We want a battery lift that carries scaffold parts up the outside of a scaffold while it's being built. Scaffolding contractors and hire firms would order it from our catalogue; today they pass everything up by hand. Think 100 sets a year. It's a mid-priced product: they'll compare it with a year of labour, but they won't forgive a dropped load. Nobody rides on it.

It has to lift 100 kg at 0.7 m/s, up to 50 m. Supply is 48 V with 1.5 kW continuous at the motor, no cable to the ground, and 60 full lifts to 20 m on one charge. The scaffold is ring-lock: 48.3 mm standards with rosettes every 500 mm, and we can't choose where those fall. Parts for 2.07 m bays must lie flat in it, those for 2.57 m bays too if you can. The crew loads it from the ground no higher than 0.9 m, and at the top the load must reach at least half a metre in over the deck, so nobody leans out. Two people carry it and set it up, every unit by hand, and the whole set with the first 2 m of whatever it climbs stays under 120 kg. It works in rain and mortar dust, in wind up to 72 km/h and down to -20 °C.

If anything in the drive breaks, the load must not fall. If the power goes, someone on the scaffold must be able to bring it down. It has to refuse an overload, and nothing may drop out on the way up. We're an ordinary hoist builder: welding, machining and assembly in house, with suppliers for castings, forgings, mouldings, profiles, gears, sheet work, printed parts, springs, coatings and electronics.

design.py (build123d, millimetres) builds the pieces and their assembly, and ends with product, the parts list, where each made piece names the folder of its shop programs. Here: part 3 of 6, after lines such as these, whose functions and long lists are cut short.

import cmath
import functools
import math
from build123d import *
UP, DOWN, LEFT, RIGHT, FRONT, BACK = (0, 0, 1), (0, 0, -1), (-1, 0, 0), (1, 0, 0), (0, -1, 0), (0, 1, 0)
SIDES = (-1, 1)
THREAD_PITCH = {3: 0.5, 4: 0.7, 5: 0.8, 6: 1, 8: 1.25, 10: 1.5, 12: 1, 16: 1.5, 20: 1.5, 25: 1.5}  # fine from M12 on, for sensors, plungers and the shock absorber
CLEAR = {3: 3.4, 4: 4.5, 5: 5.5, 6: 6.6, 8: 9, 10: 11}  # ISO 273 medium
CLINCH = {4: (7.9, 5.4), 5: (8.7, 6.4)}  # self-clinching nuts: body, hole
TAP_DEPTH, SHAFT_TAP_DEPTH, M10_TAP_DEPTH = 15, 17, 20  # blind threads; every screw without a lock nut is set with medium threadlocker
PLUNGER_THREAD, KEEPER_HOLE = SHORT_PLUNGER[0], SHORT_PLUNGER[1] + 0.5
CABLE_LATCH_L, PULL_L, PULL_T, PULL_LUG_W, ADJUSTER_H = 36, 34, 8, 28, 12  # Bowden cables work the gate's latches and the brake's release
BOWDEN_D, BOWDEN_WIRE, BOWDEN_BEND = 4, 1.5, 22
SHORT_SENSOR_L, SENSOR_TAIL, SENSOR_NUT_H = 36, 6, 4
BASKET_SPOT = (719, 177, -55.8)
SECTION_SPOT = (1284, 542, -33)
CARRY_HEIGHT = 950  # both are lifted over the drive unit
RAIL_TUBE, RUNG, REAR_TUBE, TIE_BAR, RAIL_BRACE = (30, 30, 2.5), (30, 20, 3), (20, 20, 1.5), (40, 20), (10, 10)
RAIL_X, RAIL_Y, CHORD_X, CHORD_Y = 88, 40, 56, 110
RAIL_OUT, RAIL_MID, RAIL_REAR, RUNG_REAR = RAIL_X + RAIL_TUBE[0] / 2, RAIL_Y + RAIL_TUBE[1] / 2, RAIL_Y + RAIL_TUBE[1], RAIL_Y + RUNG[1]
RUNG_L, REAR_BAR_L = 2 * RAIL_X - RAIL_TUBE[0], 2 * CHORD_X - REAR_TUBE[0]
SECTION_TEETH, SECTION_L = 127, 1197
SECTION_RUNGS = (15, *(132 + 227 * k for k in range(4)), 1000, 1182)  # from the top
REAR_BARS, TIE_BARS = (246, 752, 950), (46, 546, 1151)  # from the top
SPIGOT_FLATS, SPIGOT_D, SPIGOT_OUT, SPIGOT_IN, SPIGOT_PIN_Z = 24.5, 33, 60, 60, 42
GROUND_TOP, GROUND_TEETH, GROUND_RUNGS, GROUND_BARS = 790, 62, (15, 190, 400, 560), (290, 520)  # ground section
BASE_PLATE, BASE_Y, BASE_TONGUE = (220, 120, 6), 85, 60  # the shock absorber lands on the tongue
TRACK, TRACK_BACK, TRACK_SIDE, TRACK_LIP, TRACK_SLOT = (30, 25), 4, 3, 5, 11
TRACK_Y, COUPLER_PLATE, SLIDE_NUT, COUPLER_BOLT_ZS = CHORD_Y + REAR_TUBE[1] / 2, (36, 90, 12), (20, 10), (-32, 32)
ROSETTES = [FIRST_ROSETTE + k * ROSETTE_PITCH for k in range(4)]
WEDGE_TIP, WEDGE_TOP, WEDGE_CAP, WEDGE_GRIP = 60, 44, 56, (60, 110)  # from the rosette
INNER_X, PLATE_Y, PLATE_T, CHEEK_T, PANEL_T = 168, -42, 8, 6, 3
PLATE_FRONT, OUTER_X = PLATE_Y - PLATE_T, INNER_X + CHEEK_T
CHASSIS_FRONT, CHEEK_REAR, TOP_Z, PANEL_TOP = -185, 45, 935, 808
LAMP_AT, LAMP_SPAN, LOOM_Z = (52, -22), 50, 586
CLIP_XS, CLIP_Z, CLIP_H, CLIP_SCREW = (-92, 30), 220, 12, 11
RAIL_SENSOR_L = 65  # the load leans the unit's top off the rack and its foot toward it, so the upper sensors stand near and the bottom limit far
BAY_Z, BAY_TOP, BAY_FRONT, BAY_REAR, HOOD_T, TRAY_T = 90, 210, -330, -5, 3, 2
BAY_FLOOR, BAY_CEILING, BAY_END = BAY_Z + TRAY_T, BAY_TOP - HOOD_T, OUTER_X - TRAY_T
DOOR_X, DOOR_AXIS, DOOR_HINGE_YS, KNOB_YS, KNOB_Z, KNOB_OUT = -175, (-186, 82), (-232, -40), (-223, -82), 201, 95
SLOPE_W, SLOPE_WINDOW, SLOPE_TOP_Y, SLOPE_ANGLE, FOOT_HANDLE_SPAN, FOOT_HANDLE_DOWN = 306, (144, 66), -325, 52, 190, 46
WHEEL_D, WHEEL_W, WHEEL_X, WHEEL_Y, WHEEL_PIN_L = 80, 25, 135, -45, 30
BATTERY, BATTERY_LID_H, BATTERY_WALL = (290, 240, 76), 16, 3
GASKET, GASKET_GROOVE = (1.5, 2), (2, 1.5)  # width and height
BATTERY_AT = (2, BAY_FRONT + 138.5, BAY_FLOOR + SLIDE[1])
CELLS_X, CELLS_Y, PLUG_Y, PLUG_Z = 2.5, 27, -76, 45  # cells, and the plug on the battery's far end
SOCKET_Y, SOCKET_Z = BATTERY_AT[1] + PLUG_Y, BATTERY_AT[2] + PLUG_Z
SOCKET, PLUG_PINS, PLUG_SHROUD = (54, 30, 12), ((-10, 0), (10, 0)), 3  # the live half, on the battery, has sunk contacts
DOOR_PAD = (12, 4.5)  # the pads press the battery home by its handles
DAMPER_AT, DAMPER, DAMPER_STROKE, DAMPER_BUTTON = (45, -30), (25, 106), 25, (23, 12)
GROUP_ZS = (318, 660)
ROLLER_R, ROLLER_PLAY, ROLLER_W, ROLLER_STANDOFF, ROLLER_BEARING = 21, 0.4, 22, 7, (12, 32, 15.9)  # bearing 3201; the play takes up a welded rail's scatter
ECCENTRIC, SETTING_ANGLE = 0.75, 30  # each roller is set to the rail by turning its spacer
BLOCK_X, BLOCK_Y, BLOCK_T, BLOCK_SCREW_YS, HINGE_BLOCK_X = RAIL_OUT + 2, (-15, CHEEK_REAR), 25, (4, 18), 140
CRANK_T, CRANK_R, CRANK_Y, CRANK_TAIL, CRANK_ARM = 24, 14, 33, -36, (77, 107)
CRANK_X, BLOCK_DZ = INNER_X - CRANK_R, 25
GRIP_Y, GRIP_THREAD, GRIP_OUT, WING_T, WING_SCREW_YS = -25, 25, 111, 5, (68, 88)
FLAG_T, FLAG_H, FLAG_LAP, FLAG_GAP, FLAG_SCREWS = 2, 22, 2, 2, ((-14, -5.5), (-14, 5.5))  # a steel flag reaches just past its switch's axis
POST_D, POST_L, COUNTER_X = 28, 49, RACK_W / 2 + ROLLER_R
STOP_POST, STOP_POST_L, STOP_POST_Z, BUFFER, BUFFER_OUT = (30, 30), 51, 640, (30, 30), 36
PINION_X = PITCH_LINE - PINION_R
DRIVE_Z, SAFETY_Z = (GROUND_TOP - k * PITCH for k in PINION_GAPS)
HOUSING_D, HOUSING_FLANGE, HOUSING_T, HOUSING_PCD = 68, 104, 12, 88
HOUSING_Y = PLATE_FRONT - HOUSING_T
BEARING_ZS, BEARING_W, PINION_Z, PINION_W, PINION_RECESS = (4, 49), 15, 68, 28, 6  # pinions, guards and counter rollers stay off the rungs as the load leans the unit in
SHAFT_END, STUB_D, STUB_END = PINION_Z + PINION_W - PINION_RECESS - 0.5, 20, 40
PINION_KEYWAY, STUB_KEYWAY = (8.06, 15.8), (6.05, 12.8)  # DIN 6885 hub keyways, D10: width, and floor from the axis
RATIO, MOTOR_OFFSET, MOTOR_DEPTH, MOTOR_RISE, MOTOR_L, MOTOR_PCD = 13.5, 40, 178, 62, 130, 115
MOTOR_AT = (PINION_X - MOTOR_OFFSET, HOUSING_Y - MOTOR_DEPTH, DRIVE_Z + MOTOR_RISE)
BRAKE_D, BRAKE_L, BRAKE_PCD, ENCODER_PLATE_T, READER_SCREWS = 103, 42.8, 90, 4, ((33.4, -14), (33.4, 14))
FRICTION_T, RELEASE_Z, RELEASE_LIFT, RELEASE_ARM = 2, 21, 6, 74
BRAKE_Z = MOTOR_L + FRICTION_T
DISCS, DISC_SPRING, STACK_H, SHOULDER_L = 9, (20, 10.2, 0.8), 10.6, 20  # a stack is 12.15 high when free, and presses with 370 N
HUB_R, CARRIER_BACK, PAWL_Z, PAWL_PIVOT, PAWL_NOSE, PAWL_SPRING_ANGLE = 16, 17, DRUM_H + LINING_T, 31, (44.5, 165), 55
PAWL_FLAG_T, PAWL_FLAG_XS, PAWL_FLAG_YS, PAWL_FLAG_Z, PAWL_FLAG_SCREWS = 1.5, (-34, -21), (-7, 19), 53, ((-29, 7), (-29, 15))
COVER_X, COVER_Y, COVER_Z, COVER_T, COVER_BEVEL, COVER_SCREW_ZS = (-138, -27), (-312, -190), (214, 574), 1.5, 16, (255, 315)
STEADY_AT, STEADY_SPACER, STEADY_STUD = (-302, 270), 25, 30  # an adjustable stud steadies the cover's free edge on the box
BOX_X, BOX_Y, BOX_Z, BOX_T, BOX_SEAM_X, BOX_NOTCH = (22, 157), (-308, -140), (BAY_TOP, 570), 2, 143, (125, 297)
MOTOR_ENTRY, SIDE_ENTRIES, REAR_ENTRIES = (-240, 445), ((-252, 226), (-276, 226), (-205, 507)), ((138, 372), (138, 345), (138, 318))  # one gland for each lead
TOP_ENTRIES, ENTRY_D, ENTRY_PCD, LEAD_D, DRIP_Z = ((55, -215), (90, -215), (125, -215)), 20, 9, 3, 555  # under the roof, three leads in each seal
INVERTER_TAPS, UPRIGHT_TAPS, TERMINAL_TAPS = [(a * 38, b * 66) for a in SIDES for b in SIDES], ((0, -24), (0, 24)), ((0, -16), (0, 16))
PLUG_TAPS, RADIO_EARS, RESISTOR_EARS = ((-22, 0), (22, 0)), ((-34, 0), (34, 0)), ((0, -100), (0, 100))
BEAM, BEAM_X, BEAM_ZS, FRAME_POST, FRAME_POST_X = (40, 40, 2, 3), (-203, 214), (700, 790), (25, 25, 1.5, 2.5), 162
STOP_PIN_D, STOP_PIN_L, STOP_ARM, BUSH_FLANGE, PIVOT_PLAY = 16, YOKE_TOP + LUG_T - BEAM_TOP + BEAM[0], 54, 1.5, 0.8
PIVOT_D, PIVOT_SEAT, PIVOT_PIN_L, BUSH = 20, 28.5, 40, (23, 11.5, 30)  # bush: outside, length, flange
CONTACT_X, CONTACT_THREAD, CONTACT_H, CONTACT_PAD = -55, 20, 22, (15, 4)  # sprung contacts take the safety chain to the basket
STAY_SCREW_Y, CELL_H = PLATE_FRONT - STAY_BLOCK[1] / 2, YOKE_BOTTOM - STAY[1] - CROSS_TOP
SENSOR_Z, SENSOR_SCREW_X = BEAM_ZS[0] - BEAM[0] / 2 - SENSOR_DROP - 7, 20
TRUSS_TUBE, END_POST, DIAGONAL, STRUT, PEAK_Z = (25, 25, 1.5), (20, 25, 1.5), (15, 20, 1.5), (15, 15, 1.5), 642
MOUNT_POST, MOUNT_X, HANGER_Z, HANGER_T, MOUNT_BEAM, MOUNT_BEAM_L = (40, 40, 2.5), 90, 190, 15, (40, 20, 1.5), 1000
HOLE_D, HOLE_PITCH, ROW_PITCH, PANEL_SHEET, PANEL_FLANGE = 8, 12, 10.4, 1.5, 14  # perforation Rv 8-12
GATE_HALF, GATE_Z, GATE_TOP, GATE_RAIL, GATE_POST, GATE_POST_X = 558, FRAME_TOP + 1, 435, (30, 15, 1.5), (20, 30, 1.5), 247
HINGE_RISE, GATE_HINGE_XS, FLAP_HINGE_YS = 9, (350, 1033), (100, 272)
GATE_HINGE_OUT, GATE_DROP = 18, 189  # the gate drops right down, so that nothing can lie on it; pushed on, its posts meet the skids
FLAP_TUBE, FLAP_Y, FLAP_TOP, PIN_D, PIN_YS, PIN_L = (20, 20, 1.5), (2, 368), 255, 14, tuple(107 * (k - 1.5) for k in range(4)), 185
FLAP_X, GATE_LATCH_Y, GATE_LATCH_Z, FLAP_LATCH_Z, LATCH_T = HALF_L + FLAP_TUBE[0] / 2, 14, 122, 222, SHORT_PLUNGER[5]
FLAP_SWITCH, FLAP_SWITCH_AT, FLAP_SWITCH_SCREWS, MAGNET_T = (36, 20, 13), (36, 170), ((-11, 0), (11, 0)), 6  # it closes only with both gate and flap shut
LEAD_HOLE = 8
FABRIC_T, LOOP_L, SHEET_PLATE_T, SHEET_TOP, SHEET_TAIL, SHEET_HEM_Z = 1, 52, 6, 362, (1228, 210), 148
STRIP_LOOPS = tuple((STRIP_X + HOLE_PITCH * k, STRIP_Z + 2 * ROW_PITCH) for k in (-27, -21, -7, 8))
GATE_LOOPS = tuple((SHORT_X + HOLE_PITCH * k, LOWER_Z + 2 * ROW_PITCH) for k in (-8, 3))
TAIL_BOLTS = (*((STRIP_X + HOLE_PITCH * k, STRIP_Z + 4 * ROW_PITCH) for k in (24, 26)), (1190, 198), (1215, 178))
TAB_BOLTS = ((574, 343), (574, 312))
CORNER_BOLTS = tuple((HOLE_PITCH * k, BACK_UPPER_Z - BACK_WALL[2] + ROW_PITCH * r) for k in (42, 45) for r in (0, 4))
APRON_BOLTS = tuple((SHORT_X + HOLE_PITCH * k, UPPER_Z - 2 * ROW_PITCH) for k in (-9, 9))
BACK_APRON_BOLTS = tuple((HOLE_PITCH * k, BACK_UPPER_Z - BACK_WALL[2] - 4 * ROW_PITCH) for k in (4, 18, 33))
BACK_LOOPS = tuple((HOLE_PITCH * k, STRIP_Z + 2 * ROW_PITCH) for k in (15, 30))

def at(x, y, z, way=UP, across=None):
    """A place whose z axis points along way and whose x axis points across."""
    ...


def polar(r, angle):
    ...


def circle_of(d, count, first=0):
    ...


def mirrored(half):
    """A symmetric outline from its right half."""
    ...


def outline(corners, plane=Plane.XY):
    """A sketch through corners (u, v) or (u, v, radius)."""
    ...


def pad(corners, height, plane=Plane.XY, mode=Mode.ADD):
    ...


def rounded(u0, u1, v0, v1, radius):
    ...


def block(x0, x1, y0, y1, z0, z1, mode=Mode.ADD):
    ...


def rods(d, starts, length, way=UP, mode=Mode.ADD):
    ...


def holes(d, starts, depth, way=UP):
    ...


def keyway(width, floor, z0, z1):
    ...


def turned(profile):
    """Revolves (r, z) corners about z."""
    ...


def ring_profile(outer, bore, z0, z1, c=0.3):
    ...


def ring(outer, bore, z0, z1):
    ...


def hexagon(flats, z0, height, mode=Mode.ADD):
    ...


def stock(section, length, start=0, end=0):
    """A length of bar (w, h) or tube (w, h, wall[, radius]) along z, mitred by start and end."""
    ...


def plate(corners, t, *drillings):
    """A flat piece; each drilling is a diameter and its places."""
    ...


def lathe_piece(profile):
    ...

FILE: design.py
def side_sheet(head, bolts):
    """Coated tarpaulin, cut flat."""
    tail = [(1175, SHEET_HEM_Z, 3), (1175, 131, 3), (SHEET_TAIL[0], 131, 3), (*SHEET_TAIL, 3), (950, 262, 900), (GATE_HALF + 30, SHEET_TOP, 20)]
    return plate([(GATE_HALF + 1, SHEET_HEM_Z, 3), *tail, *head], FABRIC_T, (CLEAR[6], [*bolts, *TAIL_BOLTS]), (6.4, [(x, z + LOOP_L) for x, z in STRIP_LOOPS]))


def make_front_sheet():
    return side_sheet([(GATE_HALF + 1, SHEET_TOP, 3)], TAB_BOLTS)


def make_back_sheet():
    return side_sheet([(492, SHEET_TOP, 3), (492, 292, 3), (GATE_HALF + 1, 292, 3)], CORNER_BOLTS)


def make_apron():
    return plate(rounded(272, 536, SHEET_HEM_Z, 298, 3), FABRIC_T, (CLEAR[6], APRON_BOLTS), (6.4, [(x, z + LOOP_L) for x, z in GATE_LOOPS]))


def make_back_apron():
    x0, x1 = TRUSS_TUBE[0] / 2 + 1, GATE_HALF - 1
    edge = [(x0, SHEET_HEM_Z, 3), (x1, SHEET_HEM_Z, 3), (x1, 224, 3), (490, 224, 3), (442, 276, 3), (x0, 276, 3)]
    return plate(edge, FABRIC_T, (CLEAR[6], BACK_APRON_BOLTS), (6.4, [(x, z + LOOP_L) for x, z in BACK_LOOPS]))


def make_flap_rail():
    length, inset = FLAP_Y[1] - FLAP_Y[0], FLAP_SWITCH_AT[0] - FLAP_Y[0]
    with BuildPart() as rail:  # the switch's lead goes in at the front; a hole at each end serves both hands
        stock(FLAP_TUBE, length)
        holes(LEAD_HOLE, [(0, -FLAP_TUBE[1] / 2, z) for z in (inset, length - inset)], FLAP_TUBE[2], BACK)
    return rail.part


def make_flap_top_rail():
    length = FLAP_Y[1] - FLAP_Y[0]
    with BuildPart() as rail:
        stock(FLAP_TUBE, length)
        holes(PIN_D + 0.2, [(0, -FLAP_TUBE[1] / 2, length / 2 + y) for y in PIN_YS], FLAP_TUBE[1], BACK)
    return rail.part


def make_flap_post():
    low = GATE_Z + FLAP_TUBE[0]
    with BuildPart() as post:
        stock(FLAP_TUBE, FLAP_TOP - FLAP_TUBE[0] - low)
        holes(KEEPER_HOLE + 0.5, [(0, FLAP_TUBE[1] / 2, FLAP_LATCH_Z - low)], FLAP_TUBE[2], FRONT)
    return post.part


def make_end_pin():
    with BuildPart() as pin:  # stands through the rail and is welded underneath, away from its bending
        rods(PIN_D, [(0, 0)], FLAP_TUBE[1] + PIN_L)
    return pin.part


# ---------------------------------------------------------------- bought parts

HEADS = {"ISO4762": {3: (5.5, 3, 2.5), 4: (7, 4, 3), 5: (8.5, 5, 4), 6: (10, 6, 5), 8: (13, 8, 6), 10: (16, 10, 8)}, "ISO7380": {4: (7.6, 2.2, 2.5), 5: (9.5, 2.75, 3), 6: (10.5, 3.3, 4), 8: (14, 4.4, 5)},
         "ISO4017": {6: (10, 4, 0), 8: (13, 5.3, 0), 10: (16, 6.4, 0)}, "ISO10642": {8: (17.92, 4.96, 5), 10: (22.4, 6.2, 6)}, "ISO4026": {3: (3, 0, 1.5)}}  # head, its height, socket


def shank(d, length, top=0):
    return [(d / 2, top), (d / 2, 0.6 - length), (d / 2 - 0.6, -length), (0, -length)]


def make_screw(name):
    kind, size = name.split(" M")
    d, length = map(int, size.split("x"))
    head, h, socket = HEADS[kind][d]
    top = 0 if kind in ("ISO10642", "ISO4026") else h
    crown = {"ISO4762": [(head / 2, h, 0.1 * d), (head / 2, 0)], "ISO7380": [(0.4 * d, h), (head / 2, 0.45 * h, 0.3 * h), (head / 2, 0)], "ISO10642": [(head / 2, 0)]}.get(kind, [(d / 2, top)] * bool(top))
    with BuildPart() as screw:
        turned([(0, top), *crown, *shank(d, length, -h if kind == "ISO10642" else 0)])
        if socket:
            hexagon(socket, top, -0.5 * (h or d), Mode.SUBTRACT)
        else:
            hexagon(head, 0, h)
    return screw.part


def make_flange_bolt():
    with BuildPart() as bolt:
        turned([(0, 2), (5, 2), (7.1, 1.1), (7.1, 0), *shank(6, 10)])
        hexagon(10, 0, 6.6)
    return bolt.part


def make_nut(d, flats, h):
    with BuildPart() as nut:
        hexagon(flats, 0, h)
        holes(d, [(0, 0)], h)
    return nut.part


def make_lock_nut(d):
    flats, h, collar, total = {4: (7, 3.2, 6.6, 5), 6: (10, 5.2, 9.4, 7)}[d]
    with BuildPart() as nut:
        hexagon(flats, 0, h)
        turned([(0, h), (collar / 2, h), (0.425 * collar, total), (0, total)])
        holes(d, [(0, 0)], total)
    return nut.part


def make_clinch_nut(d):
    body, neck = CLINCH[d]
    return lathe_piece([(d / 2, -0.9), (neck / 2, -0.9), (neck / 2, 0), (body / 2, 0), (body / 2, 2), (d / 2, 2)])


def make_shoulder_screw(length):
    d, thread, reach, head, h = 10, 8, 13, 16, 7
    with BuildPart() as screw:
        turned([(0, length + h), (head / 2, length + h, 0.6), (head / 2, length), (d / 2 - 0.01, length), (d / 2 - 0.01, 0), *shank(thread, reach)])
        hexagon(d / 2, length + h, -0.6 * h, Mode.SUBTRACT)
    return screw.part


def make_knob(d, h, thread, length):
    with BuildPart() as knob:
        turned([(0, h), (d / 2, h, 2), (d / 2, 0.25 * h), (d / 2 - 1.5, 0.2 * h), (d / 2 - 1.5, 0), *shank(thread, length)])
    return knob.part


def make_ring(outer, bore, h):
    return lathe_piece([(bore / 2, 0), (outer / 2, 0), (outer / 2, h), (bore / 2, h)])


def make_spring_pin(d, length):
    with BuildPart() as pin:
        turned([(0.3 * d, 0), (0.4 * d, 0), (d / 2, -1.3), (d / 2, 1.3 - length), (0.4 * d, -length), (0.3 * d, -length)])
        block(-0.06 * d, 0.06 * d, 0, -d, 0, -length, Mode.SUBTRACT)
    return pin.part


def make_key(w, h, length, *_):
    with BuildPart() as key:
        with BuildSketch():
            SlotOverall(length, w)
        extrude(amount=h)
        chamfer(key.edges().filter_by(Plane.XY), 0.3)
    return key.part


def make_disc_spring():
    """A stack of discs that face each other in turn, as fitted."""
    (outer, bore, t), rise = DISC_SPRING, STACK_H / DISCS
    rims = [k * rise for k in range(0, DISCS, 2)]
    outside = [c for z in rims for c in ((outer / 2, max(z - t, 0)), (outer / 2, z + t), (bore / 2 + 0.5, z + rise))]
    inside = [c for z in rims for c in ((outer / 2 - 0.5, z), (bore / 2, z + rise - t), (bore / 2, min(z + rise + t, STACK_H)))]
    return lathe_piece([*outside, *inside[::-1]])


def make_o_ring(bore, cord):
    with BuildPart() as o_ring:
        Torus((bore + cord) / 2, cord / 2)
    return o_ring.part


def make_dowel(d, length):
    return lathe_piece(ring_profile(d, 0, 0, length, 1))


def make_buffer():
    d, h = BUFFER
    return lathe_piece([(0, h), (d / 2, h, 3), (d / 2, 0), *shank(8, TAP_DEPTH)])


def make_door_pad():
    d, h = DOOR_PAD
    return lathe_piece([(0, 0), (d / 2, 0), (d / 2 - 1, -h), (0, -h)])


def make_gland(d, flats, height, bore):
    neck, dome = 0.4 * flats, 0.56 * flats
    with BuildPart() as gland:
        turned([(0, height), (neck, height), (dome, height - 5, 4), (dome, 5.5), (neck, 5.5), (neck, 0), *shank(d, 8)])
        hexagon(flats, 0, 3.5)
        holes(bore, [(0, 0, -8)], height + 8)
    return gland.part


def make_entry_seal():
    r, t = ENTRY_D / 2, BOX_T
    with BuildPart() as seal:
        turned([(0, 4), (r + 3, 4, 2), (r + 3, 0), (r, 0), (r, -t), (r + 0.6, -t), (r - 0.6, -t - 3), (0, -t - 3)])
        holes(LEAD_D, [(x, y, 4) for x, y in circle_of(ENTRY_PCD, 3, 90)], t + 7, DOWN)
    return seal.part


def make_grommet(hole, flange, t):
    bore, neck, rim = hole / 2 - 2, hole / 2, flange / 2
    return lathe_piece([(bore, 2, 0.4), (rim, 2, 0.8), (rim, 0), (neck, 0), (neck, -t), (neck + 0.6, -t), (neck - 0.6, -t - 3), (bore, -t - 3, 0.4)])


def make_cable_clip():
    with BuildPart() as clip:
        pad(rounded(-5, 5, -CLIP_SCREW - 5, 4, 2), 3)
        pad([(-4, 0), (4, 0), (4, CLIP_H + 4, 3), (-4, CLIP_H + 4, 3)], 6, Plane.YZ.offset(-3))
        holes(3.1, [(-3, 0, CLIP_H)], 6, RIGHT)
        holes(CLEAR[4], [(0, -CLIP_SCREW)], 3)
    return clip.part


def make_flanged_bush():
    (outer, length, flange), t = BUSH, BUSH_FLANGE
    return lathe_piece([(PIVOT_D / 2, t), (flange / 2, t), (flange / 2, 0), (outer / 2, 0), (outer / 2, t + 0.6 - length), (outer / 2 - 0.3, t - length), (PIVOT_D / 2, t - length)])


def make_tube_plug(section, dome):
    r, bore = section[0] / 2, section[0] / 2 - section[1]
    return lathe_piece([(0, dome), (r + 0.5, dome, dome / 3), (r + 0.5, 0), (bore + 0.3, 0), (bore + 0.3, -11), (bore - 1, -13), (0, -13)])


def make_bridge_handle(span, height, width, foot, thread, pocket=0):
    half = span / 2
    with BuildPart() as handle:
        pad(mirrored([(half + foot / 2, 0), (half + foot / 2 - 3, height, foot / 2), (0, height)])[:3] + [(-half - foot / 2 + 3, height, foot / 2), (-half - foot / 2, 0), (foot / 2 - half, 0),
            (foot / 2 - half + 2, height - 0.7 * foot, foot / 4), (half - foot / 2 - 2, height - 0.7 * foot, foot / 4), (half - foot / 2, 0)], width, Plane.XZ.offset(-width / 2))
        fillet([e for e in handle.edges().filter_by(Plane.XZ) if e.center().Z > 0], width / 7)
        holes(thread, [(s * half, 0) for s in SIDES], 2 * thread)
        for s in SIDES if pocket else ():
            pad(rounded(-width / 4, width / 4, 2.5 * thread, height - foot / 2, 2), s * foot, Plane.YZ.offset(s * (half + foot / 2 - pocket)), Mode.SUBTRACT)
    return handle.part


def make_foot_handle():
    half = FOOT_HANDLE_SPAN / 2
    with BuildPart() as handle:
        with BuildLine(Plane.XZ) as path:
            FilletPolyline((-half, 0), (-half, 46), (half, 46), (half, 0), radius=20)
        with BuildSketch(Plane((-half, 0, 0))):
            Circle(7.5)
        sweep(path=path.wire())
        holes(6, [(s * half, 0) for s in SIDES], 12)
    return handle.part


def make_wheel_tyre():
    return lathe_piece([(29, 0), (WHEEL_D / 2, 0, 3), (WHEEL_D / 2, WHEEL_W, 3), (29, WHEEL_W)])


def make_wheel_centre():
    return lathe_piece([(5.05, -2.3), (10, -2.3), (10, 7), (25, 7), (26, 0), (29, 0), (29, WHEEL_W), (26, WHEEL_W), (25, 18), (10, 18), (10, WHEEL_W + 2.3), (5.05, WHEEL_W + 2.3)])


def make_hinge_base():
    """Stop hinge along x. The base seats at y = HINGE_RISE, the leaf at z = HINGE_RISE; the leaf's tail meets the web at 90 degrees."""
    with BuildPart() as base:
        for x in (-20, 9.2):
            rods(14, [(x, 0, 0)], 10.8, RIGHT)
            block(x, x + 10.8, 0, HINGE_RISE, -7, 7)
        block(-20, 20, 7.5, HINGE_RISE, -10, 7)
        rods(6, [(-20, 0, 0)], 40, RIGHT)
    return base.part


def make_hinge_leaf():
    with BuildPart() as leaf:
        rods(14, [(-9, 0, 0)], 18, RIGHT)
        block(-9, 9, -5, 4, 0, HINGE_RISE)
        block(-9, 9, -10, 0, -7.5, 0)
        holes(6.1, [(-9, 0, 0)], 18, RIGHT)
        holes(4, [(0, 0, HINGE_RISE)], 5, DOWN)
    return leaf.part


def make_gate_hinge_base():
    """Hinge along x, without a stop. The base seats at y = GATE_HINGE_OUT, the leaf at z = HINGE_RISE."""
    with BuildPart() as base:
        for x in (-25, 12.2):
            rods(16, [(x, 0, 0)], 12.8, RIGHT)
            block(x, x + 12.8, 0, GATE_HINGE_OUT, -6, 6)
        block(-25, 25, GATE_HINGE_OUT - 4, GATE_HINGE_OUT, -6, 6)
        rods(8, [(-25, 0, 0)], 50, RIGHT)
    return base.part


def make_gate_hinge_leaf():
    with BuildPart() as leaf:
        rods(16, [(-12, 0, 0)], 24, RIGHT)
        block(-12, 12, -4, 7, 0, HINGE_RISE)
        holes(8.1, [(-12, 0, 0)], 24, RIGHT)
    return leaf.part


def make_plunger_body(thread, pin, flats, knob, travel, length):
    with BuildPart() as body:
        ring(thread, 0, -length, 0)
        hexagon(flats, 0, 4)
        holes(pin + 0.06, [(0, 0, -length)], length + 4)
    return body.part


def bevelled_pin(pin, travel, length, head):
    """It can't turn in its body. What meets the bevel from +x pushes it back; the other side holds."""
    tip, r = -length - travel, pin / 2
    with BuildPart() as plunger:
        turned([*head, (r, head[-1][1]), (r, tip), (0, tip)])
        pad([(1 - r, tip), (r + 1, tip), (r + 1, tip + travel * pin / (pin - 1))], 2 * pin, Plane.XZ.offset(-pin), Mode.SUBTRACT)
    return plunger.part


def make_plunger_pin(thread, pin, flats, knob, travel, length):
    return bevelled_pin(pin, travel, length, [(0, 20), (knob / 2, 19, 3), (knob / 2, 12), (pin / 2 + 2, 9), (pin / 2 + 2, 4)])


def make_cable_latch_body(thread, pin, flats, knob, travel, length):
    with BuildPart() as body:
        turned([(0, CABLE_LATCH_L), (4, CABLE_LATCH_L), (4, CABLE_LATCH_L - 8), (7.5, CABLE_LATCH_L - 8), (7.5, 0), (thread / 2, 0), (thread / 2, -length), (0, -length)])
        hexagon(flats, 0, 4)
        holes(pin + 0.06, [(0, 0, -length)], length + 6)
        holes(pin + 2.2, [(0, 0, 6)], 4 + travel)
        holes(BOWDEN_WIRE + 0.5, [(0, 0)], CABLE_LATCH_L)
    return body.part


def make_cable_latch_pin(thread, pin, flats, knob, travel, length):
    return bevelled_pin(pin, travel, length, [(0, 10), (pin / 2 + 1, 10), (pin / 2 + 1, 6)])


def make_pull_body():
    with BuildPart() as body:
        turned([(0, 0), (PLUNGER_THREAD / 2, 0), (PLUNGER_THREAD / 2, -PULL_T), (7, -PULL_T), (7, -PULL_L), (0, -PULL_L)])
        hexagon(19, 0, 4)
        holes(8.06, [(0, 0, -PULL_L)], PULL_L + 4)
    return body.part


def make_pull_ring():
    with BuildPart() as pull:
        turned([(0, 14), (3, 14), (3, 8), (7, 8), (7, 4), (4, 4), (4, 10 - PULL_L), (0, 10 - PULL_L)])
        with Locations(at(0, 0, 30, FRONT)):
            Torus(17, 4)
    return pull.part


def make_cable_adjuster():
    with BuildPart() as adjuster:
        turned([(0, ADJUSTER_H), (3.5, ADJUSTER_H), (3.5, 0), *shank(6, 10)])
        hexagon(10, 0, 3)
        holes(BOWDEN_WIRE + 1, [(0, 0, -10)], ADJUSTER_H + 10)
    return adjuster.part


def make_damper_body():
    (d, length), low = DAMPER, DAMPER_BUTTON[1] + 1
    return lathe_piece([(4.03, low), (d / 2 - 1, low), (d / 2, low + 1), (d / 2, low + length - 1), (d / 2 - 1, low + length), (0, low + length), (0, low + 60), (4.03, low + 60)])


def make_damper_rod():
    (d, h), cone = DAMPER_BUTTON, BASE_PLATE[2] + 0.5  # the button's cone rides up the base plate's edge
    return lathe_piece([(0, 0), (d / 2 - cone, 0), (d / 2, cone), (d / 2, h), (4, h), (4, h + 61), (0, h + 61)])


def make_hex_spacer():
    with BuildPart() as spacer:
        hexagon(8, 0, STEADY_SPACER)
        holes(5, [(0, 0)], STEADY_SPACER)
    return spacer.part


def make_hole_plug():
    return lathe_piece([(0, 8), (8, 8, 3), (8, 0), (6, 0), (6, -BEAM[2]), (6.6, -BEAM[2]), (5.4, -BEAM[2] - 3), (0, -BEAM[2] - 3)])


def make_tarp_loop():
    """Elastic cord, knotted behind the sheet and pulled over a button on the panel."""
    with BuildPart() as loop:
        with BuildSketch(Plane.XY.offset(PANEL_FLANGE - 0.5)) as eye:
            add(outline([(-14, -9, 10), (14, -9, 10), (0, LOOP_L + 22, 4)]))
            offset(eye.sketch, -3.8, mode=Mode.SUBTRACT)
        extrude(amount=4)
        turned([(0, -3.5), (5.5, -3.5), (5.5, -PANEL_SHEET), (3.9, -PANEL_SHEET), (3.9, PANEL_FLANGE + 1), (11, PANEL_FLANGE + 1), (11, PANEL_FLANGE + 8, 3), (0, PANEL_FLANGE + 8)])
        rods(6, [(0, LOOP_L, -PANEL_SHEET - FABRIC_T)], PANEL_FLANGE + 7)
        rods(9, [(0, LOOP_L, -PANEL_SHEET - FABRIC_T)], 3, DOWN)
    return loop.part


def make_wedge_head():
    with BuildPart() as head:  # for a ring-lock rosette on a 48.3 standard
        rods(30, [(0, 0, 0)], 22, BACK)
        pad([(-17, 22, 3), (17, 22, 3), (17, 60), (9, 78), (-9, 78), (-17, 60)], 56, Plane.XY.offset(-28))
        holes(48.3, [(0, 98, -28)], 56)
        block(-17, 17, 38, 80, -5, 5, Mode.SUBTRACT)
        block(-3.2, 3.2, 41.8, 66.2, -28, 28, Mode.SUBTRACT)
        holes(10, [(0, 0, 0)], 20, BACK)
    return head.part


def make_wedge():
    with BuildPart() as wedge:
        pad([(48, -WEDGE_TIP, 3), (66, -WEDGE_TIP, 3), (66, 28), (42, 28), (42, -34)], 6, Plane.YZ.offset(-3))
        pad(rounded(-11, 11, 42, 66, 4), WEDGE_TOP - 28, Plane.XY.offset(28))
    return wedge.part


def make_wedge_grip():
    with BuildPart() as grip:
        pad(rounded(-11, 11, 42, 66, 4), WEDGE_CAP - WEDGE_TOP, Plane.XY.offset(WEDGE_TOP))
        pad([(-11, WEDGE_CAP), (11, WEDGE_CAP), (25, WEDGE_TOP, 5), (WEDGE_GRIP[0], WEDGE_TOP, 8), (*WEDGE_GRIP, 12), (25, WEDGE_GRIP[1], 12)], 8, Plane.XZ.offset(-58))
    return grip.part


def keyed_bore(d, w, to, z0, z1):
    holes(d, [(0, 0, z0)], z1 - z0)
    keyway(w, to, z0, z1)


GEAR_LEFT = COVER_X[0] + COVER_T - PINION_X
MOTOR_SCREWS = circle_of(MOTOR_PCD, 4, 45)
GEARBOX_TAPS = [(u - MOTOR_OFFSET, MOTOR_RISE, MOTOR_DEPTH + v) for u, v in MOTOR_SCREWS]
COVER_TAPS = [(GEAR_LEFT, z - DRIVE_Z, MOTOR_DEPTH) for z in COVER_SCREW_ZS]


def make_gearbox_case():
    """Hypoid stage and planetary stage; the output lies along z, the motor stands on +y."""
    with BuildPart() as case:
        turned([(0, -BEARING_ZS[0]), (25.97, -BEARING_ZS[0]), (25.97, 0), (HOUSING_FLANGE / 2, 0), (HOUSING_FLANGE / 2, 18), (42, 18), (42, 108), (36, 114), (36, MOTOR_DEPTH - 50), (0, MOTOR_DEPTH - 50)])
        pad(rounded(GEAR_LEFT, 49, -49, 50, 14), 100, Plane.XY.offset(MOTOR_DEPTH - 50))
        pad(rounded(-MOTOR_OFFSET - 50, 50 - MOTOR_OFFSET, MOTOR_DEPTH - 50, MOTOR_DEPTH + 50, 10), MOTOR_RISE - 40, Plane.XZ.offset(-MOTOR_RISE))
        for d, z0, z1 in ((40, -4, 4), (36.1, 4, 45), (72, 45, 100), (24.1, 100, 149.9), (90, 149.9, 164)):
            holes(d, [(0, 0, z0)], z1 - z0)
        holes(30.1, [(-MOTOR_OFFSET, MOTOR_RISE, MOTOR_DEPTH)], MOTOR_RISE + 14, FRONT)
        holes(80, [(-MOTOR_OFFSET, MOTOR_RISE, MOTOR_DEPTH)], 3.5, FRONT)
        holes(8, circle_of(HOUSING_PCD, 4, 45), 17)
        holes(6, GEARBOX_TAPS, 14, FRONT)
        holes(5, COVER_TAPS, 12, RIGHT)
    return case.part


def make_gearbox_output():
    with BuildPart() as output:
        turned([(0, 0.5), (18, 0.5), (18, 45.1), (34, 45.1), (34, 70), (12, 70), (12, 150), (43, 150), (43, 162.9), (0, 162.9)])
        keyed_bore(STUB_D, *STUB_KEYWAY, 0, STUB_END + 2)
    return output.part


def make_gearbox_input():
    with BuildPart() as shaft:
        turned([(0, -MOTOR_RISE - 13.9), (11, -MOTOR_RISE - 13.9), (15, -MOTOR_RISE), (15, -3.1), (0, -3.1)])
        keyed_bore(19, 6, 12.3, -42, 0)
    return shaft.part


def make_motor_case():
    with BuildPart() as case:
        pad(rounded(-50, 50, -50, 50, 10), 10)
        turned([(0, -3), (39.97, -3), (39.97, 0), (49, 0), (49, 20), (47.5, 21), (47.5, MOTOR_L - 21), (50, MOTOR_L - 20), (50, MOTOR_L), (0, MOTOR_L)])
        pad(rounded(40, 62, -14, 14, 4), 26, Plane.XY.offset(MOTOR_ENTRY[1] - MOTOR_AT[2] - 13))
        for d, z0, z1 in ((19.06, -3, 14), (86, 14, MOTOR_L - 14), (14.06, MOTOR_L - 14, MOTOR_L)):
            holes(d, [(0, 0, z0)], z1 - z0)
        holes(CLEAR[6], MOTOR_SCREWS, 10)
        holes(5, [(x, y, MOTOR_L) for x, y in circle_of(BRAKE_PCD, 3, 90)], 13, DOWN)
    return case.part


def make_motor_winding():
    with BuildPart() as winding:
        turned([(31, 18, 3), (41, 18, 3), (41, 28), (43, 28), (43, 102), (41, 102), (41, 112, 3), (31, 112, 3), (31, 102), (29, 102), (29, 28), (31, 28)])
    return winding.part


def make_motor_rotor():
    top, ring_z = MOTOR_L - 14.1, BRAKE_Z + BRAKE_L + ENCODER_PLATE_T
    with BuildPart() as rotor:
        turned([(0, -40), (9.49, -40), (9.49, 14.1), (13, 14.1), (13, 28), (28.5, 28), (28.5, 102), (13, 102), (13, top), (6.99, top), (6.99, ring_z + 0.5), (5.99, ring_z + 0.5), (5.99, ring_z + 19), (0, ring_z + 19)])
        block(0, 12, -2.99, 2.99, -36, -6)
        block(0, 9, -2.49, 2.49, BRAKE_Z + 2, BRAKE_Z + 18)
    return rotor.part


def make_brake_body():
    with BuildPart() as body:
        turned([(15.5, 13.2), (BRAKE_D / 2, 13.2), (BRAKE_D / 2, BRAKE_L - 1), (BRAKE_D / 2 - 1, BRAKE_L), (32, BRAKE_L), (32, BRAKE_L - 0.8), (15.5, BRAKE_L - 0.8)])
        rods(9, circle_of(BRAKE_PCD, 3, 90), 14)
        holes(5.3, circle_of(BRAKE_PCD, 3, 90), BRAKE_L)
        for s in SIDES:
            holes(6.1, [(0, s * BRAKE_D / 2, RELEASE_Z)], 3.2, (0, -s, 0))
    return body.part


def make_brake_armature():
    with BuildPart() as armature:
        ring(BRAKE_D - 1, 31, 7.1, 13)
        holes(9.4, circle_of(BRAKE_PCD, 3, 90), 13)
    return armature.part


def make_brake_disc():
    with BuildPart() as disc:
        turned([(0, 0.05), (39.5, 0.05), (39.5, 7.05), (15, 7.05), (15, 20), (0, 20)])
        keyed_bore(14, 5, 9.3, 0, 20)
    return disc.part


def make_brake_flange():
    with BuildPart() as flange:  # the disc runs on this, not on the motor's case
        ring(BRAKE_D, 31, 0, FRICTION_T)
        holes(5.3, circle_of(BRAKE_PCD, 3, 90), FRICTION_T)
    return flange.part


def make_brake_release():
    r = BRAKE_D / 2
    with BuildPart() as bail:  # lifted by its cable, it lowers the unit without power
        ring(2 * r + 10, 2 * r + 2, RELEASE_Z - 5, RELEASE_Z + 5)
        block(-6, -2 * r, -2 * r, 2 * r, 0, BRAKE_L, Mode.SUBTRACT)
        for s in SIDES:
            rods(6, [(0, s * (r - 3), RELEASE_Z)], 6, (0, s, 0))
        rods(9, [(r + 3, 0, RELEASE_Z)], 23, RIGHT)
        holes(BOWDEN_WIRE + 0.5, [(RELEASE_ARM, 0)], BRAKE_L)
    return bail.part


def make_encoder_reader():
    with BuildPart() as reader:
        pad(rounded(16.4, 41.4, -17.5, 17.5, 1.5), 10)
        holes(CLEAR[3], READER_SCREWS, 10)
        rods(7, [(41.4, 0, 5)], 4, RIGHT)
    return reader.part


def make_encoder_ring():
    with BuildPart() as wheel:
        turned([(6, 0), (15.9, 0), (15.9, 10), (11, 10), (11, 18), (6, 18)])
        holes(3, [(0, 0, 14)], 12, LEFT)
    return wheel.part


def cased_unit(w, h, depth, taps, radius=3):
    """The body of an electric unit that is screwed on from behind."""
    pad(rounded(-w / 2, w / 2, -h / 2, h / 2, radius), depth)
    holes(4, taps, min(depth, 9))


def make_inverter():
    with BuildPart() as unit:
        cased_unit(88, 146, 10, INVERTER_TAPS)
        pad(rounded(-42, 42, -58, 58, 4), 28, Plane.XY.offset(10))
        rods(9, [(x, 44, 38) for x in (-30, -15, 0, 15, 30)], 5)
        block(-34, 34, -54, -44, 38, 44)
    return unit.part


def make_contactor():
    with BuildPart() as unit:
        cased_unit(30, 60, 10, UPRIGHT_TAPS, 8)
        rods(38, [(0, 0)], 46)
        rods(8, [(s * 9, 0, 46) for s in SIDES], 8)
    return unit.part


def make_converter():
    with BuildPart() as unit:
        cased_unit(44, 62, 20, UPRIGHT_TAPS)
        for x in range(-18, 19, 6):
            block(x - 1, x + 1, -20, 20, 20, 26)
    return unit.part


def make_radio():
    with BuildPart() as unit:
        pad(rounded(-39, 39, -22, 22, 3), 3)
        pad(rounded(-29, 29, -22, 22, 3), 20)
        holes(CLEAR[4], RADIO_EARS, 3)
    return unit.part


def make_resistor():
    foot, body = (RESISTOR_EARS[1][1] + s * 8 for s in (1, -1))
    with BuildPart() as unit:  # takes a whole loaded descent when the battery is too cold or too full to be charged
        block(-20, 20, -foot, foot, 0, 2)
        block(-20, 20, -body, body, 2, 16)
        for x in range(-18, 19, 6):
            block(x - 1.5, x + 1.5, -body, body, 16, 20)
        holes(CLEAR[4], RESISTOR_EARS, 2)
    return unit.part


def make_terminal():
    with BuildPart() as unit:
        cased_unit(44, 44, 12, TERMINAL_TAPS, 2)
        for s in SIDES:
            block(s * 12 - 8, s * 12 + 8, -10, 10, 12, 16)
        rods(10, [(s * 12, 0, 0) for s in SIDES], 10, DOWN)
    return unit.part


def make_battery_plug():
    (w, h, depth), t = SOCKET, PLUG_SHROUD
    base = BAY_END - BATTERY_AT[0] - BATTERY[0] / 2 - depth
    with BuildPart() as plug:  # its shroud finds the socket before the pins do
        cased_unit(w + 2 * t, h + 2 * t, base + depth - 1, PLUG_TAPS, 5 + t)
        pad(rounded(-w / 2 - 0.2, w / 2 + 0.2, -h / 2 - 0.2, h / 2 + 0.2, 5.2), depth, Plane.XY.offset(base), Mode.SUBTRACT)
        chamfer(plug.faces().sort_by(Axis.Z)[-1].inner_wires()[0].edges(), 2)
        rods(6, [(x, y, base) for x, y in PLUG_PINS], depth - 4)
    return plug.part


def make_battery_socket():
    with BuildPart() as socket:
        cased_unit(*SOCKET, PLUG_TAPS, 5)
        holes(6.1, [(x, y, SOCKET[2]) for x, y in PLUG_PINS], SOCKET[2] - 2, DOWN)
        rods(9, PLUG_PINS, 9, DOWN)
    return socket.part


LID_SCREWS = [(a * (BATTERY[0] / 2 - 9), b * (BATTERY[1] / 2 - 9)) for a in SIDES for b in SIDES]
PACK_SCREWS, PACK_HANDLE_Y, PACK_HANDLE_ZS, PACK_BOSS_Z = [(x, PLUG_Y) for x in (-115, 15, 40, 90)], 88, (14, 64), 11


def enclosure(height, open_top):
    w, d, t = BATTERY[0] / 2, BATTERY[1] / 2, BATTERY_WALL
    pad(rounded(-w, w, -d, d, 9), height)
    pad(rounded(t - w, w - t, t - d, d - t, 6), height - t, Plane.XY.offset(t if open_top else 0), Mode.SUBTRACT)
    rods(15, LID_SCREWS, height)


def sealing_line(width):
    """A band along the middle of the rim; it runs inside the corner screws."""
    w, d = BATTERY[0] / 2 - BATTERY_WALL, BATTERY[1] / 2 - BATTERY_WALL
    with BuildSketch() as room:
        RectangleRounded(2 * w, 2 * d, 6)
        with Locations(*LID_SCREWS):
            Circle(7.5, mode=Mode.SUBTRACT)
    return offset(room.sketch, (BATTERY_WALL + width) / 2) - offset(room.sketch, (BATTERY_WALL - width) / 2)


def make_lid_gasket():
    with BuildPart() as gasket:  # as it is when free; the lid squeezes it by a quarter
        extrude(sealing_line(GASKET[0]), amount=GASKET[1])
    return gasket.part


def make_battery_case():
    with BuildPart() as case:
        enclosure(BATTERY[2], True)
        rods(10, PACK_SCREWS, PACK_BOSS_Z)
        holes(4, [(x, y, PACK_BOSS_Z) for x, y in PACK_SCREWS], 8, DOWN)
        holes(5, [(x, y, BATTERY[2]) for x, y in LID_SCREWS], 14, DOWN)
        holes(CLEAR[5], [(-BATTERY[0] / 2, s * PACK_HANDLE_Y, z) for s in SIDES for z in PACK_HANDLE_ZS], BATTERY_WALL, RIGHT)
        for d, dy in ((CLEAR[4], 22), (9.5, 10)):
            holes(d, [(BATTERY[0] / 2, PLUG_Y + s * dy, PLUG_Z) for s in SIDES], BATTERY_WALL, LEFT)
    return case.part


def make_battery_lid():
    with BuildPart() as lid:
        enclosure(BATTERY_LID_H, False)
        fillet(lid.faces().sort_by(Axis.Z)[-1].edges(), 2)
        extrude(sealing_line(GASKET_GROOVE[0]), amount=GASKET_GROOVE[1], mode=Mode.SUBTRACT)
        holes(CLEAR[5], LID_SCREWS, BATTERY_LID_H)
        holes(9.5, [(x, y, BATTERY_LID_H) for x, y in LID_SCREWS], 6, DOWN)
    return lid.part


def make_cell_block():
    with BuildPart() as cells:  # 13 in series, 7 in parallel, size 21700
        for z in (0, 66):
            block(-138.5, 138.5, -75, 75, z, z + 10)
        rods(21, [(21.3 * i, 21.3 * k, 10) for i in range(-6, 7) for k in range(-3, 4)], 56)
    return cells.part


def make_pack_unit(span, w, h):
    with BuildPart() as unit:
        pad(rounded(-span / 2 - 6, span / 2 + 6, -w / 2, w / 2, 3), 3)
        pad(rounded(7 - span / 2, span / 2 - 7, -w / 2, w / 2, 2), h)
        holes(CLEAR[4], [(s * span / 2, 0) for s in SIDES], 3)
    return unit.part


def make_control_body(thread, bezel, height):
    with BuildPart() as body:
        turned([(0, height), (bezel / 2, height, 1), (bezel / 2, 0), (thread / 2, 0), (thread / 2, -13), (thread / 2 - 1.5, -13), (thread / 2 - 1.5, -20), (0, -20)])
        block(-0.33 * thread, 0.33 * thread, -0.33 * thread, 0.33 * thread, -20, -42)
    return body.part

def make_control_cap(d, low, high, radius):
    return lathe_piece([(0, high), (d / 2, high, radius), (d / 2, low), (0, low)])


def make_stop_head():
    return lathe_piece([(0, 27), (14, 27, 6), (14, 16, 1), (8, 16), (8, 9), (0, 9)])


def make_aerial_socket():
    with BuildPart() as socket:
        turned([(0, 14), (5, 14, 1), (5, 0), (3.15, 0), (3.15, -11), (0, -11)])
        rods(8, [(0, 0, 9)], 12, RIGHT)
    return socket.part


def make_aerial():
    with BuildPart() as aerial:
        rods(8, [(12, 0, 9)], 62, RIGHT)
        fillet(aerial.edges().sort_by(Axis.X)[-1], 2)
    return aerial.part


def make_lamp():
    with BuildPart() as lamp:
        pad([(-48, 0), (48, 0), (36, 27, 14), (-36, 27, 14)], 22, Plane.XZ.offset(-11))
        fillet([e for e in lamp.edges().filter_by(Plane.XZ) if e.center().Z > 0], 6)
        holes(4, [(s * LAMP_SPAN / 2, 0) for s in SIDES], 10)
        pad(rounded(-28, 28, -3, 3, 2.5), 9, Plane.XY.offset(18), Mode.SUBTRACT)
    return lamp.part


def make_load_cell():
    with BuildPart() as cell:
        pad(rounded(-13, 13, -14, 22, 2), CELL_H)
        block(-13, 13, -14, 10, 15, 17.5, Mode.SUBTRACT)
        block(-13, 13, -2, 22, CELL_H - 17.5, CELL_H - 15, Mode.SUBTRACT)
        holes(8, [(0, 0)], 14)
        holes(8, [(0, 0, CELL_H)], 14, DOWN)
        rods(9, [(0, 22, CELL_H / 2 - 1)], 8, BACK)
    return cell.part


def make_rail_sensor():
    return lathe_piece([(0, 24), (5, 24), (8, 20), (8, 0), (6, 0), (6, 1 - RAIL_SENSOR_L), (5, -RAIL_SENSOR_L), (0, -RAIL_SENSOR_L)])


def make_arm_switch():
    tip = PLATE_FRONT - CRANK_TAIL + FLAG_T + FLAG_GAP
    return lathe_piece([(0, 20), (5, 20), (8, 16), (8, 0), (6, 0), (6, tip + 0.5), (5.5, tip), (0, tip)])


def make_short_sensor():
    return lathe_piece([(0, SENSOR_TAIL), (4, SENSOR_TAIL), (5, 0), (6, 0), (6, 0.5 - SHORT_SENSOR_L), (5.5, -SHORT_SENSOR_L), (0, -SHORT_SENSOR_L)])


def make_flap_switch():
    with BuildPart() as switch:
        cased_unit(*FLAP_SWITCH, FLAP_SWITCH_SCREWS)
        holes(CLEAR[4], FLAP_SWITCH_SCREWS, FLAP_SWITCH[2])
        holes(8, [(u, v, FLAP_SWITCH[2]) for u, v in FLAP_SWITCH_SCREWS], 3, DOWN)
    return switch.part


def make_gate_magnet():
    with BuildPart() as magnet:
        cased_unit(*FLAP_SWITCH[:2], MAGNET_T, FLAP_SWITCH_SCREWS)
    return magnet.part


def make_contact_head():
    reach = HANGER_T - CONTACT_PAD[1]
    with BuildPart() as head:
        turned([(0, CONTACT_H), (5, CONTACT_H), (8, CONTACT_H - 6), (8, 0), *shank(CONTACT_THREAD, reach - 1)])
        hexagon(24, 0, 4)
        rods(1.6, circle_of(9, 4), reach, DOWN)
    return head.part


def make_contact_pad():
    (d, h), t = CONTACT_PAD, BEAM[2]
    return lathe_piece([(0, h), (d / 2, h, 0.8), (d / 2, 0), (6, 0), (6, -t), (6.5, -t), (5.4, -t - 6), (0, -t - 6)])


def make_top_sensor():
    with BuildPart() as sensor:
        cased_unit(16, 22, 14, [(0, 0)])
        rods(10, [(0, 11, 7)], 4, BACK)
    return sensor.part


def make_ground_sensor():
    with BuildPart() as sensor:
        pad(rounded(-14, 14, -30, 7, 3), 16)
        holes(CLEAR[4], [(s * 8, 0) for s in SIDES], 16)
    return sensor.part


def make_ground_sensor_head():
    with BuildPart() as head:
        rods(15, [(14, -18, 8)], 16, RIGHT)
        fillet(head.edges().sort_by(Axis.X)[-1], 2)
    return head.part


def make_basket_sensor():
    with BuildPart() as sensor:
        pad(rounded(-36, 36, -12, 12, 3), 14)
        holes(CLEAR[4], [(s * SENSOR_SCREW_X, 0) for s in SIDES], 14)
    return sensor.part


def make_sensor_magnet():
    with BuildPart() as magnet:  # the sensor sees it only while the basket is swung in
        cased_unit(60, 12, 6, [(s * SENSOR_SCREW_X, 0) for s in SIDES])
    return magnet.part


def make_basket_sensor_plug():
    with BuildPart() as plug:
        rods(13, [(36, 0, 7)], 12, RIGHT)
        rods(11, [(48, 0, 7)], 22, RIGHT)
    return plug.part


# ---------------------------------------------------------------- placing and listing

PIECES, SPOTS, SHAPES = {}, {}, {}


class Spot:
    """A place on a body, measured in the frame of its unit: drive unit, basket or rail section."""

    def __init__(self, body, unit=Location(), place=Location()):
        self.body, self.unit, self.place = body, unit, place

    def __call__(self, x=0, y=0, z=0, way=UP, across=None):
        return Spot(self.body, self.unit, self.place * at(x, y, z, way, across))

    def on(self, body):
        return Spot(body, self.unit, self.place)

    def point(self, x=0, y=0, z=0):
        return [round(v, 4) for v in (self.unit * self.place * Pos(x, y, z)).position]

    def way(self, direction=UP):
        return [round((b - a) / 1000, 6) for a, b in zip(self.point(), self.point(*Vector(direction) * 1000))]


def listed(name, entry, piece, spots):
    PIECES[name] = entry
    for k, spot in enumerate(spots, 1):
        SPOTS[f"{name}-{k}"], SHAPES[f"{name}-{k}"] = spot, piece
    return [spot.unit * spot.place * piece for spot in spots]


def made(make, stuff, spots):
    folder = make.__name__.removeprefix("make_")
    return listed(folder.replace("_", " ").capitalize(), {"folder": folder, "material": stuff[0], "finish": stuff[1]}, make(), spots)


def bought(name, piece, entry, spots):
    return listed(name, entry if isinstance(entry, dict) else {"bought": entry}, piece, spots)


def screws(name, size, spots):
    return bought(name, make_screw(size), {"bought": size, "finish": "zinc steel"}, spots)


def article(title, stuff, grams, *threads, **more):
    return {"bought": title, "material": stuff[0], "finish": stuff[1], "grams": grams, "threads": [t for group in threads for t in group], **more}


def taps(d, starts, depth, way=UP, pitch=None, male=False):
    ends = [(Vector(*start), Vector(*start) + Vector(way) * depth) for start in starts]
    return [{"male": male, "d": d, "pitch": pitch or THREAD_PITCH[d], "from": list(a), "to": list(b)} for a, b in ends]


def stud(d, length, start=0, pitch=None):
    return taps(d, [(0, 0, -start)], length - start, DOWN, pitch, male=True)


def shoulder_screws(name, length, grams, spots):
    entry = article(f"shoulder screw 10 x {length}, M8, ISO 7379, 12.9", ("alloy steel 12.9", "blackened steel"), grams, stud(8, 13, 2.7))
    return bought(name, make_shoulder_screw(length), entry, spots)


def every(name):
    """The copies of a piece, or the one copy that is named."""
    return [copy for copy in SPOTS if name in (copy, copy.rsplit("-", 1)[0])]


@functools.cache
def extent(copy):
    box = (SPOTS[copy].place * SHAPES[copy]).bounding_box(optimal=False)
    return list(zip(box.min, box.max))


def joined(how, name, *others):
    """Joins each copy of name to those of the others that lie against it on the same body."""
    meet = lambda a, b: SPOTS[a].body == SPOTS[b].body and all(p[0] < q[1] + 0.3 and q[0] < p[1] + 0.3 for p, q in zip(extent(a), extent(b)))
    return [[a, b, how] for a in every(name) for other in others for b in every(other) if meet(a, b)]


OWN, AGAINST, OUTSIDE, INSIDE = "along its own axis", "against its own axis", "from its side", "from the middle"


def coming(copies, heading, travel, onward=()):
    if not onward:
        return {"put": copies, "from": list(heading), "travel": travel}
    frame = Spot("", SPOTS[copies[0]].unit)
    return {"put": copies, "path": [[round(travel * v, 3) for v in move] for move, travel in ((heading, travel), *((frame.way(move), 1) for move in onward))]}


def steps(*moves, on=None):
    """Each move is a piece, the way from which it comes, its travel and any further legs; copies that come the same way share a step."""
    found = []
    for name, way, travel, *onward in moves:
        ways = {}
        for copy in (c for c in every(name) if not on or SPOTS[c].body.startswith(on)):
            spot, side = SPOTS[copy], math.copysign(1, sum(extent(copy)[0]))
            local = {OUTSIDE: (side, 0, 0), INSIDE: (-side, 0, 0)}.get(way, way)
            heading = spot.way(UP if way == OWN else DOWN) if way in (OWN, AGAINST) else Spot("", spot.unit).way(local)
            ways.setdefault(tuple(heading), []).append(copy)
        found += [coming(copies, heading, travel, onward) for heading, copies in ways.items()]
    return found


def together(names, k, way, travel, *onward):
    """The k-th copies of the parts of one bought unit."""
    copies = [f"{name}-{k}" for name in names]
    return coming(copies, SPOTS[copies[0]].way(way), travel, onward)


def units(names, way, travel):
    return [together(names, k + 1, way, travel) for k in range(len(every(names[0])))]


def group(name, built, way, travel):
    return [{"group": name, "steps": built}, {"put": [f"@{name}"], "from": list(way), "travel": travel}]


def joint(name, kind, on, spot, axis=UP, **more):
    return {"name": name, "type": kind, "on": on, "moves": name, "at": spot.point(), "axis": spot.way(axis), **more}


def cable(d, colour, *corners, body="climb", first=(), last=(), bend=0, stuff="rubber"):
    """Straight runs between corners, joined by bends of three diameters or more; first and last name the other bodies on which its end corners ride."""
    points, riding = [Vector(*corner) for corner in corners], [*first, *[body] * (len(corners) - len(first) - len(last)), *last]
    ways = [(b - a).normalized() for a, b in zip(points, points[1:])]
    stations = [(0, points[0], ways[0])]
    for k, (a, b) in enumerate(zip(ways, ways[1:]), 1):
        reach = (bend or 3.05 * d) * math.tan(math.radians(a.get_angle(b)) / 2)
        stations += [(k, points[k] - a * reach, a), (k, points[k] + b * reach, b)]
    stations.append((len(ways), points[-1], ways[-1]))
    return {"d": d, "finish": f"{colour} {stuff}", "through": [[riding[k], [round(v, 2) for v in p], [round(v, 3) for v in way]] for k, p, way in stations]}


def bowden(body, start, end, *corners):
    """A sheath along corners, and its wire, which runs on at both ends to a point on a moving body."""
    return [cable(BOWDEN_D, "black", *corners, body=body, bend=BOWDEN_BEND),
            cable(BOWDEN_WIRE, "stainless", start[1], *corners[1:-1], end[1], body=body, first=start[:1], last=end[:1], bend=BOWDEN_BEND, stuff="steel")]


def carried(name, on, spot, goal):
    """A loose unit is lifted, turned about the one upright line that brings it over its seat, and let down."""
    turn = cmath.rect(1, math.radians(-spot[2]))
    pole = (complex(*goal[:2]) - turn * complex(*spot[:2])) / (1 - turn)
    return joint(name, "turn-slide", on, Spot(name)(pole.real, pole.imag), loose=True, range={"slide": [0, CARRY_HEIGHT], "turn": [0, -spot[2]]}, after={f"{name}.slide": CARRY_HEIGHT})


def facing(spot, s, y, t, z=0):
    """A flat piece between y and y + t, turned over for the left side."""
    return spot(0, y + t, z, FRONT) if s > 0 else spot(0, y, z, BACK, LEFT)


def sloping(spot, s, y, cut):
    (x, z), (c, n) = cut[0], polar(1, cut[1])
    return spot(s * x, y, z, (s * c, 0, n), (-s * n, 0, c))


def lying(spot, x, y, z, upright=True):
    """A tube along x whose width stands upright or lies flat."""
    return spot(x, y, z, RIGHT, UP if upright else BACK)


ALU, SHEET_ALU = ("aluminium 6061-T6", "aluminium"), ("aluminium 5052-H32", "aluminium")
WHITE_ALU, BLACK_ALU = (SHEET_ALU[0], "white paint"), (SHEET_ALU[0], "black paint")
WHITE_ANGLE = ("aluminium 6063-T6", "white paint")
GALVANISED, PLATED, PLATED_C45 = ("structural steel S355", "zinc steel"), ("mild steel S235", "zinc steel"), ("steel C45", "zinc steel")
STEEL, GEAR_STEEL, STAINLESS, BRASS = ("steel C45", "steel"), ("alloy steel 42CrMo4", "steel"), ("stainless steel 304", "stainless steel"), ("brass", "brass")
ACETAL, TARPAULIN, RUBBER = ("acetal (POM)", "white plastic"), ("fabric", "white plastic"), ("rubber", "black rubber")
BLACK, GREY, RED, GREEN, BLUE = (("PA6", f"{colour} plastic") for colour in ("black", "grey", "#c0282a", "#1f7a4d", "#24467f"))
BLACK_ACETAL, LINING, LAMINATE = (ACETAL[0], "black plastic"), ("phenolic laminate", "brown plastic"), ("FR4", "green plastic")
WEAR_STEEL, SPRING_STEEL, BLACK_STEEL = ("wear steel 450 HB", "blackened steel"), ("spring steel", "steel"), ("hardened steel", "black plastic")
FLAKED_WEAR_STEEL, FLAKED_GEAR_STEEL, FOAM = (WEAR_STEEL[0], "zinc steel"), (GEAR_STEEL[0], "zinc steel"), ("foam", "black rubber")
CLEAR_PC, MOTOR_METAL, NYLON, BLACKENED = ("PC", "#e4e6e2 plastic"), ("aluminium", "black paint"), ("PA12", "black plastic"), ("steel", "blackened steel")


if __name__ == "__main__":
    HANDS = {-1: "left", 1: "right"}
    ground, drive, swivel = Spot("ground"), Spot("climb"), Spot("swivel")
    section = Spot("stack", Pos(*SECTION_SPOT[:2], SPIGOT_OUT) * Rot(0, 0, SECTION_SPOT[2]))
    basket = Spot("hang", Pos(*BASKET_SPOT[:2]) * Rot(0, 0, BASKET_SPOT[2]))

    # Rail: the loose section, then the ground section
    tops = section_top, ground_top = section(z=SECTION_L), ground(z=GROUND_TOP)
    top_rungs, foot_rung = [top(z=-SECTION_RUNGS[0]) for top in tops], section_top(z=-SECTION_RUNGS[-1])
    rungs = [*(section_top(z=-z) for z in SECTION_RUNGS[1:-1]), *(ground_top(z=-z) for z in GROUND_RUNGS[1:])]
    end_rungs, top_bars = [*top_rungs, foot_rung], [top(z=-TIE_BARS[0]) for top in tops]
    across_rail = lambda level: lying(level, -RUNG_L / 2, RAIL_Y + RUNG[1] / 2, 0)
    between_chords = lambda level: lying(level, -REAR_BAR_L / 2, CHORD_Y, 0)
    ties = [ground(z=ROSETTES[0]), *(section(z=z - GROUND_TOP) for z in ROSETTES[1:])]
    couplers = [tie(0, TRACK_Y + TRACK[1]).on(f"coupler {k}") for k, tie in enumerate(ties, 1)]
    wedges = [coupler(0, COUPLER_PLATE[2]) for coupler in couplers]

    # Roller groups: the left one is the right one turned over
    flank = lambda s, z: drive(0, 0, z, (0, 0, s), (s, 0, 0))
    groups = [(s, flank(s, z)) for z in GROUP_ZS for s in SIDES]
    arms = [spot.on(f"arm {k}") for k, (_, spot) in enumerate(groups, 1)]
    grips = [arm(OUTER_X, GRIP_Y, 0, RIGHT).on(f"grip {k}") for k, arm in enumerate(arms, 1)]
    axles = [*(spot(BLOCK_X, RAIL_Y - ROLLER_R, s * BLOCK_DZ, LEFT) for s, spot in groups), *(spot(RAIL_OUT + ROLLER_R, CHEEK_REAR, s * BLOCK_DZ, BACK) for s, spot in groups),
             *(arm(BLOCK_X, RAIL_REAR + ROLLER_R, 0, LEFT) for arm in arms), *(drive(COUNTER_X, PLATE_Y + POST_L, z, BACK) for z in (DRIVE_Z, SAFETY_Z))]
    # The load leans the unit on its lower front and upper rear rollers, and the teeth push it onto the counter rollers; the others have the play
    leaning = [SETTING_ANGLE * k for k in (1, 1, -1, -1)]
    hubs = [axle(*polar(ECCENTRIC, 90 - turn), 0, UP, (*polar(1, -turn), 0)) for axle, turn in zip(axles, [*leaning, *[0] * len(groups), *leaning, *[-SETTING_ANGLE] * 2])]
    rollers = [hub.on(f"roller {k}") for k, hub in enumerate(hubs, 1)]
    stop_post = drive(COUNTER_X, PLATE_Y, STOP_POST_Z, BACK)

    # Drive train
    cartridges = [drive(PINION_X, HOUSING_Y, z, BACK) for z in (DRIVE_Z, SAFETY_Z)]
    shafts = [spot.on(body) for spot, body in zip(cartridges, ("pinion", "safety pinion"))]
    gearbox, drum = (drive(PINION_X, HOUSING_Y, z, FRONT) for z in (DRIVE_Z, SAFETY_Z))
    carrier, motor = drum.on("safety pinion"), drive(*MOTOR_AT)
    rotor, pawl_pivot = motor.on("rotor"), carrier(0, PAWL_PIVOT, PAWL_Z)
    shaft_ends = [*(shaft(z=PINION_Z + PINION_W - PINION_RECESS) for shaft in shafts), carrier(z=STUB_END + 0.5)]
    holding_brake, encoder_z, trip_switch = motor(z=BRAKE_Z), BRAKE_Z + BRAKE_L + ENCODER_PLATE_T, drum(z=PAWL_FLAG_Z + FLAG_GAP + SHORT_SENSOR_L)
    adjuster, steady = motor(RELEASE_ARM, 0, encoder_z), drive(COVER_X[1], *STEADY_AT, RIGHT)

    # Battery bay
    pack, door = drive(*BATTERY_AT).on("battery"), drive.on("bay door")
    door_hinges = [drive(DOOR_AXIS[0], y, DOOR_AXIS[1], UP, FRONT) for y in DOOR_HINGE_YS]
    door_knobs = [drive(DOOR_X - TRAY_T, y, KNOB_Z, LEFT).on(f"door knob {k}") for k, y in enumerate(KNOB_YS, 1)]
    socket, plug = pack(BATTERY[0] / 2, PLUG_Y, PLUG_Z, RIGHT), drive(BAY_END, SOCKET_Y, SOCKET_Z, LEFT)
    pack_units = [pack((a[0] + b[0]) / 2, PLUG_Y, PACK_BOSS_Z) for a, b in (PACK_SCREWS[:2], PACK_SCREWS[2:])]
    wheel_pins = [drive(s * (WHEEL_X - WHEEL_PIN_L / 2), WHEEL_Y, WHEEL_D / 2, (s, 0, 0)) for s in SIDES]
    wheels = [pin(z=(WHEEL_PIN_L - WHEEL_W) / 2).on(f"{HANDS[s]} wheel") for s, pin in zip(SIDES, wheel_pins)]
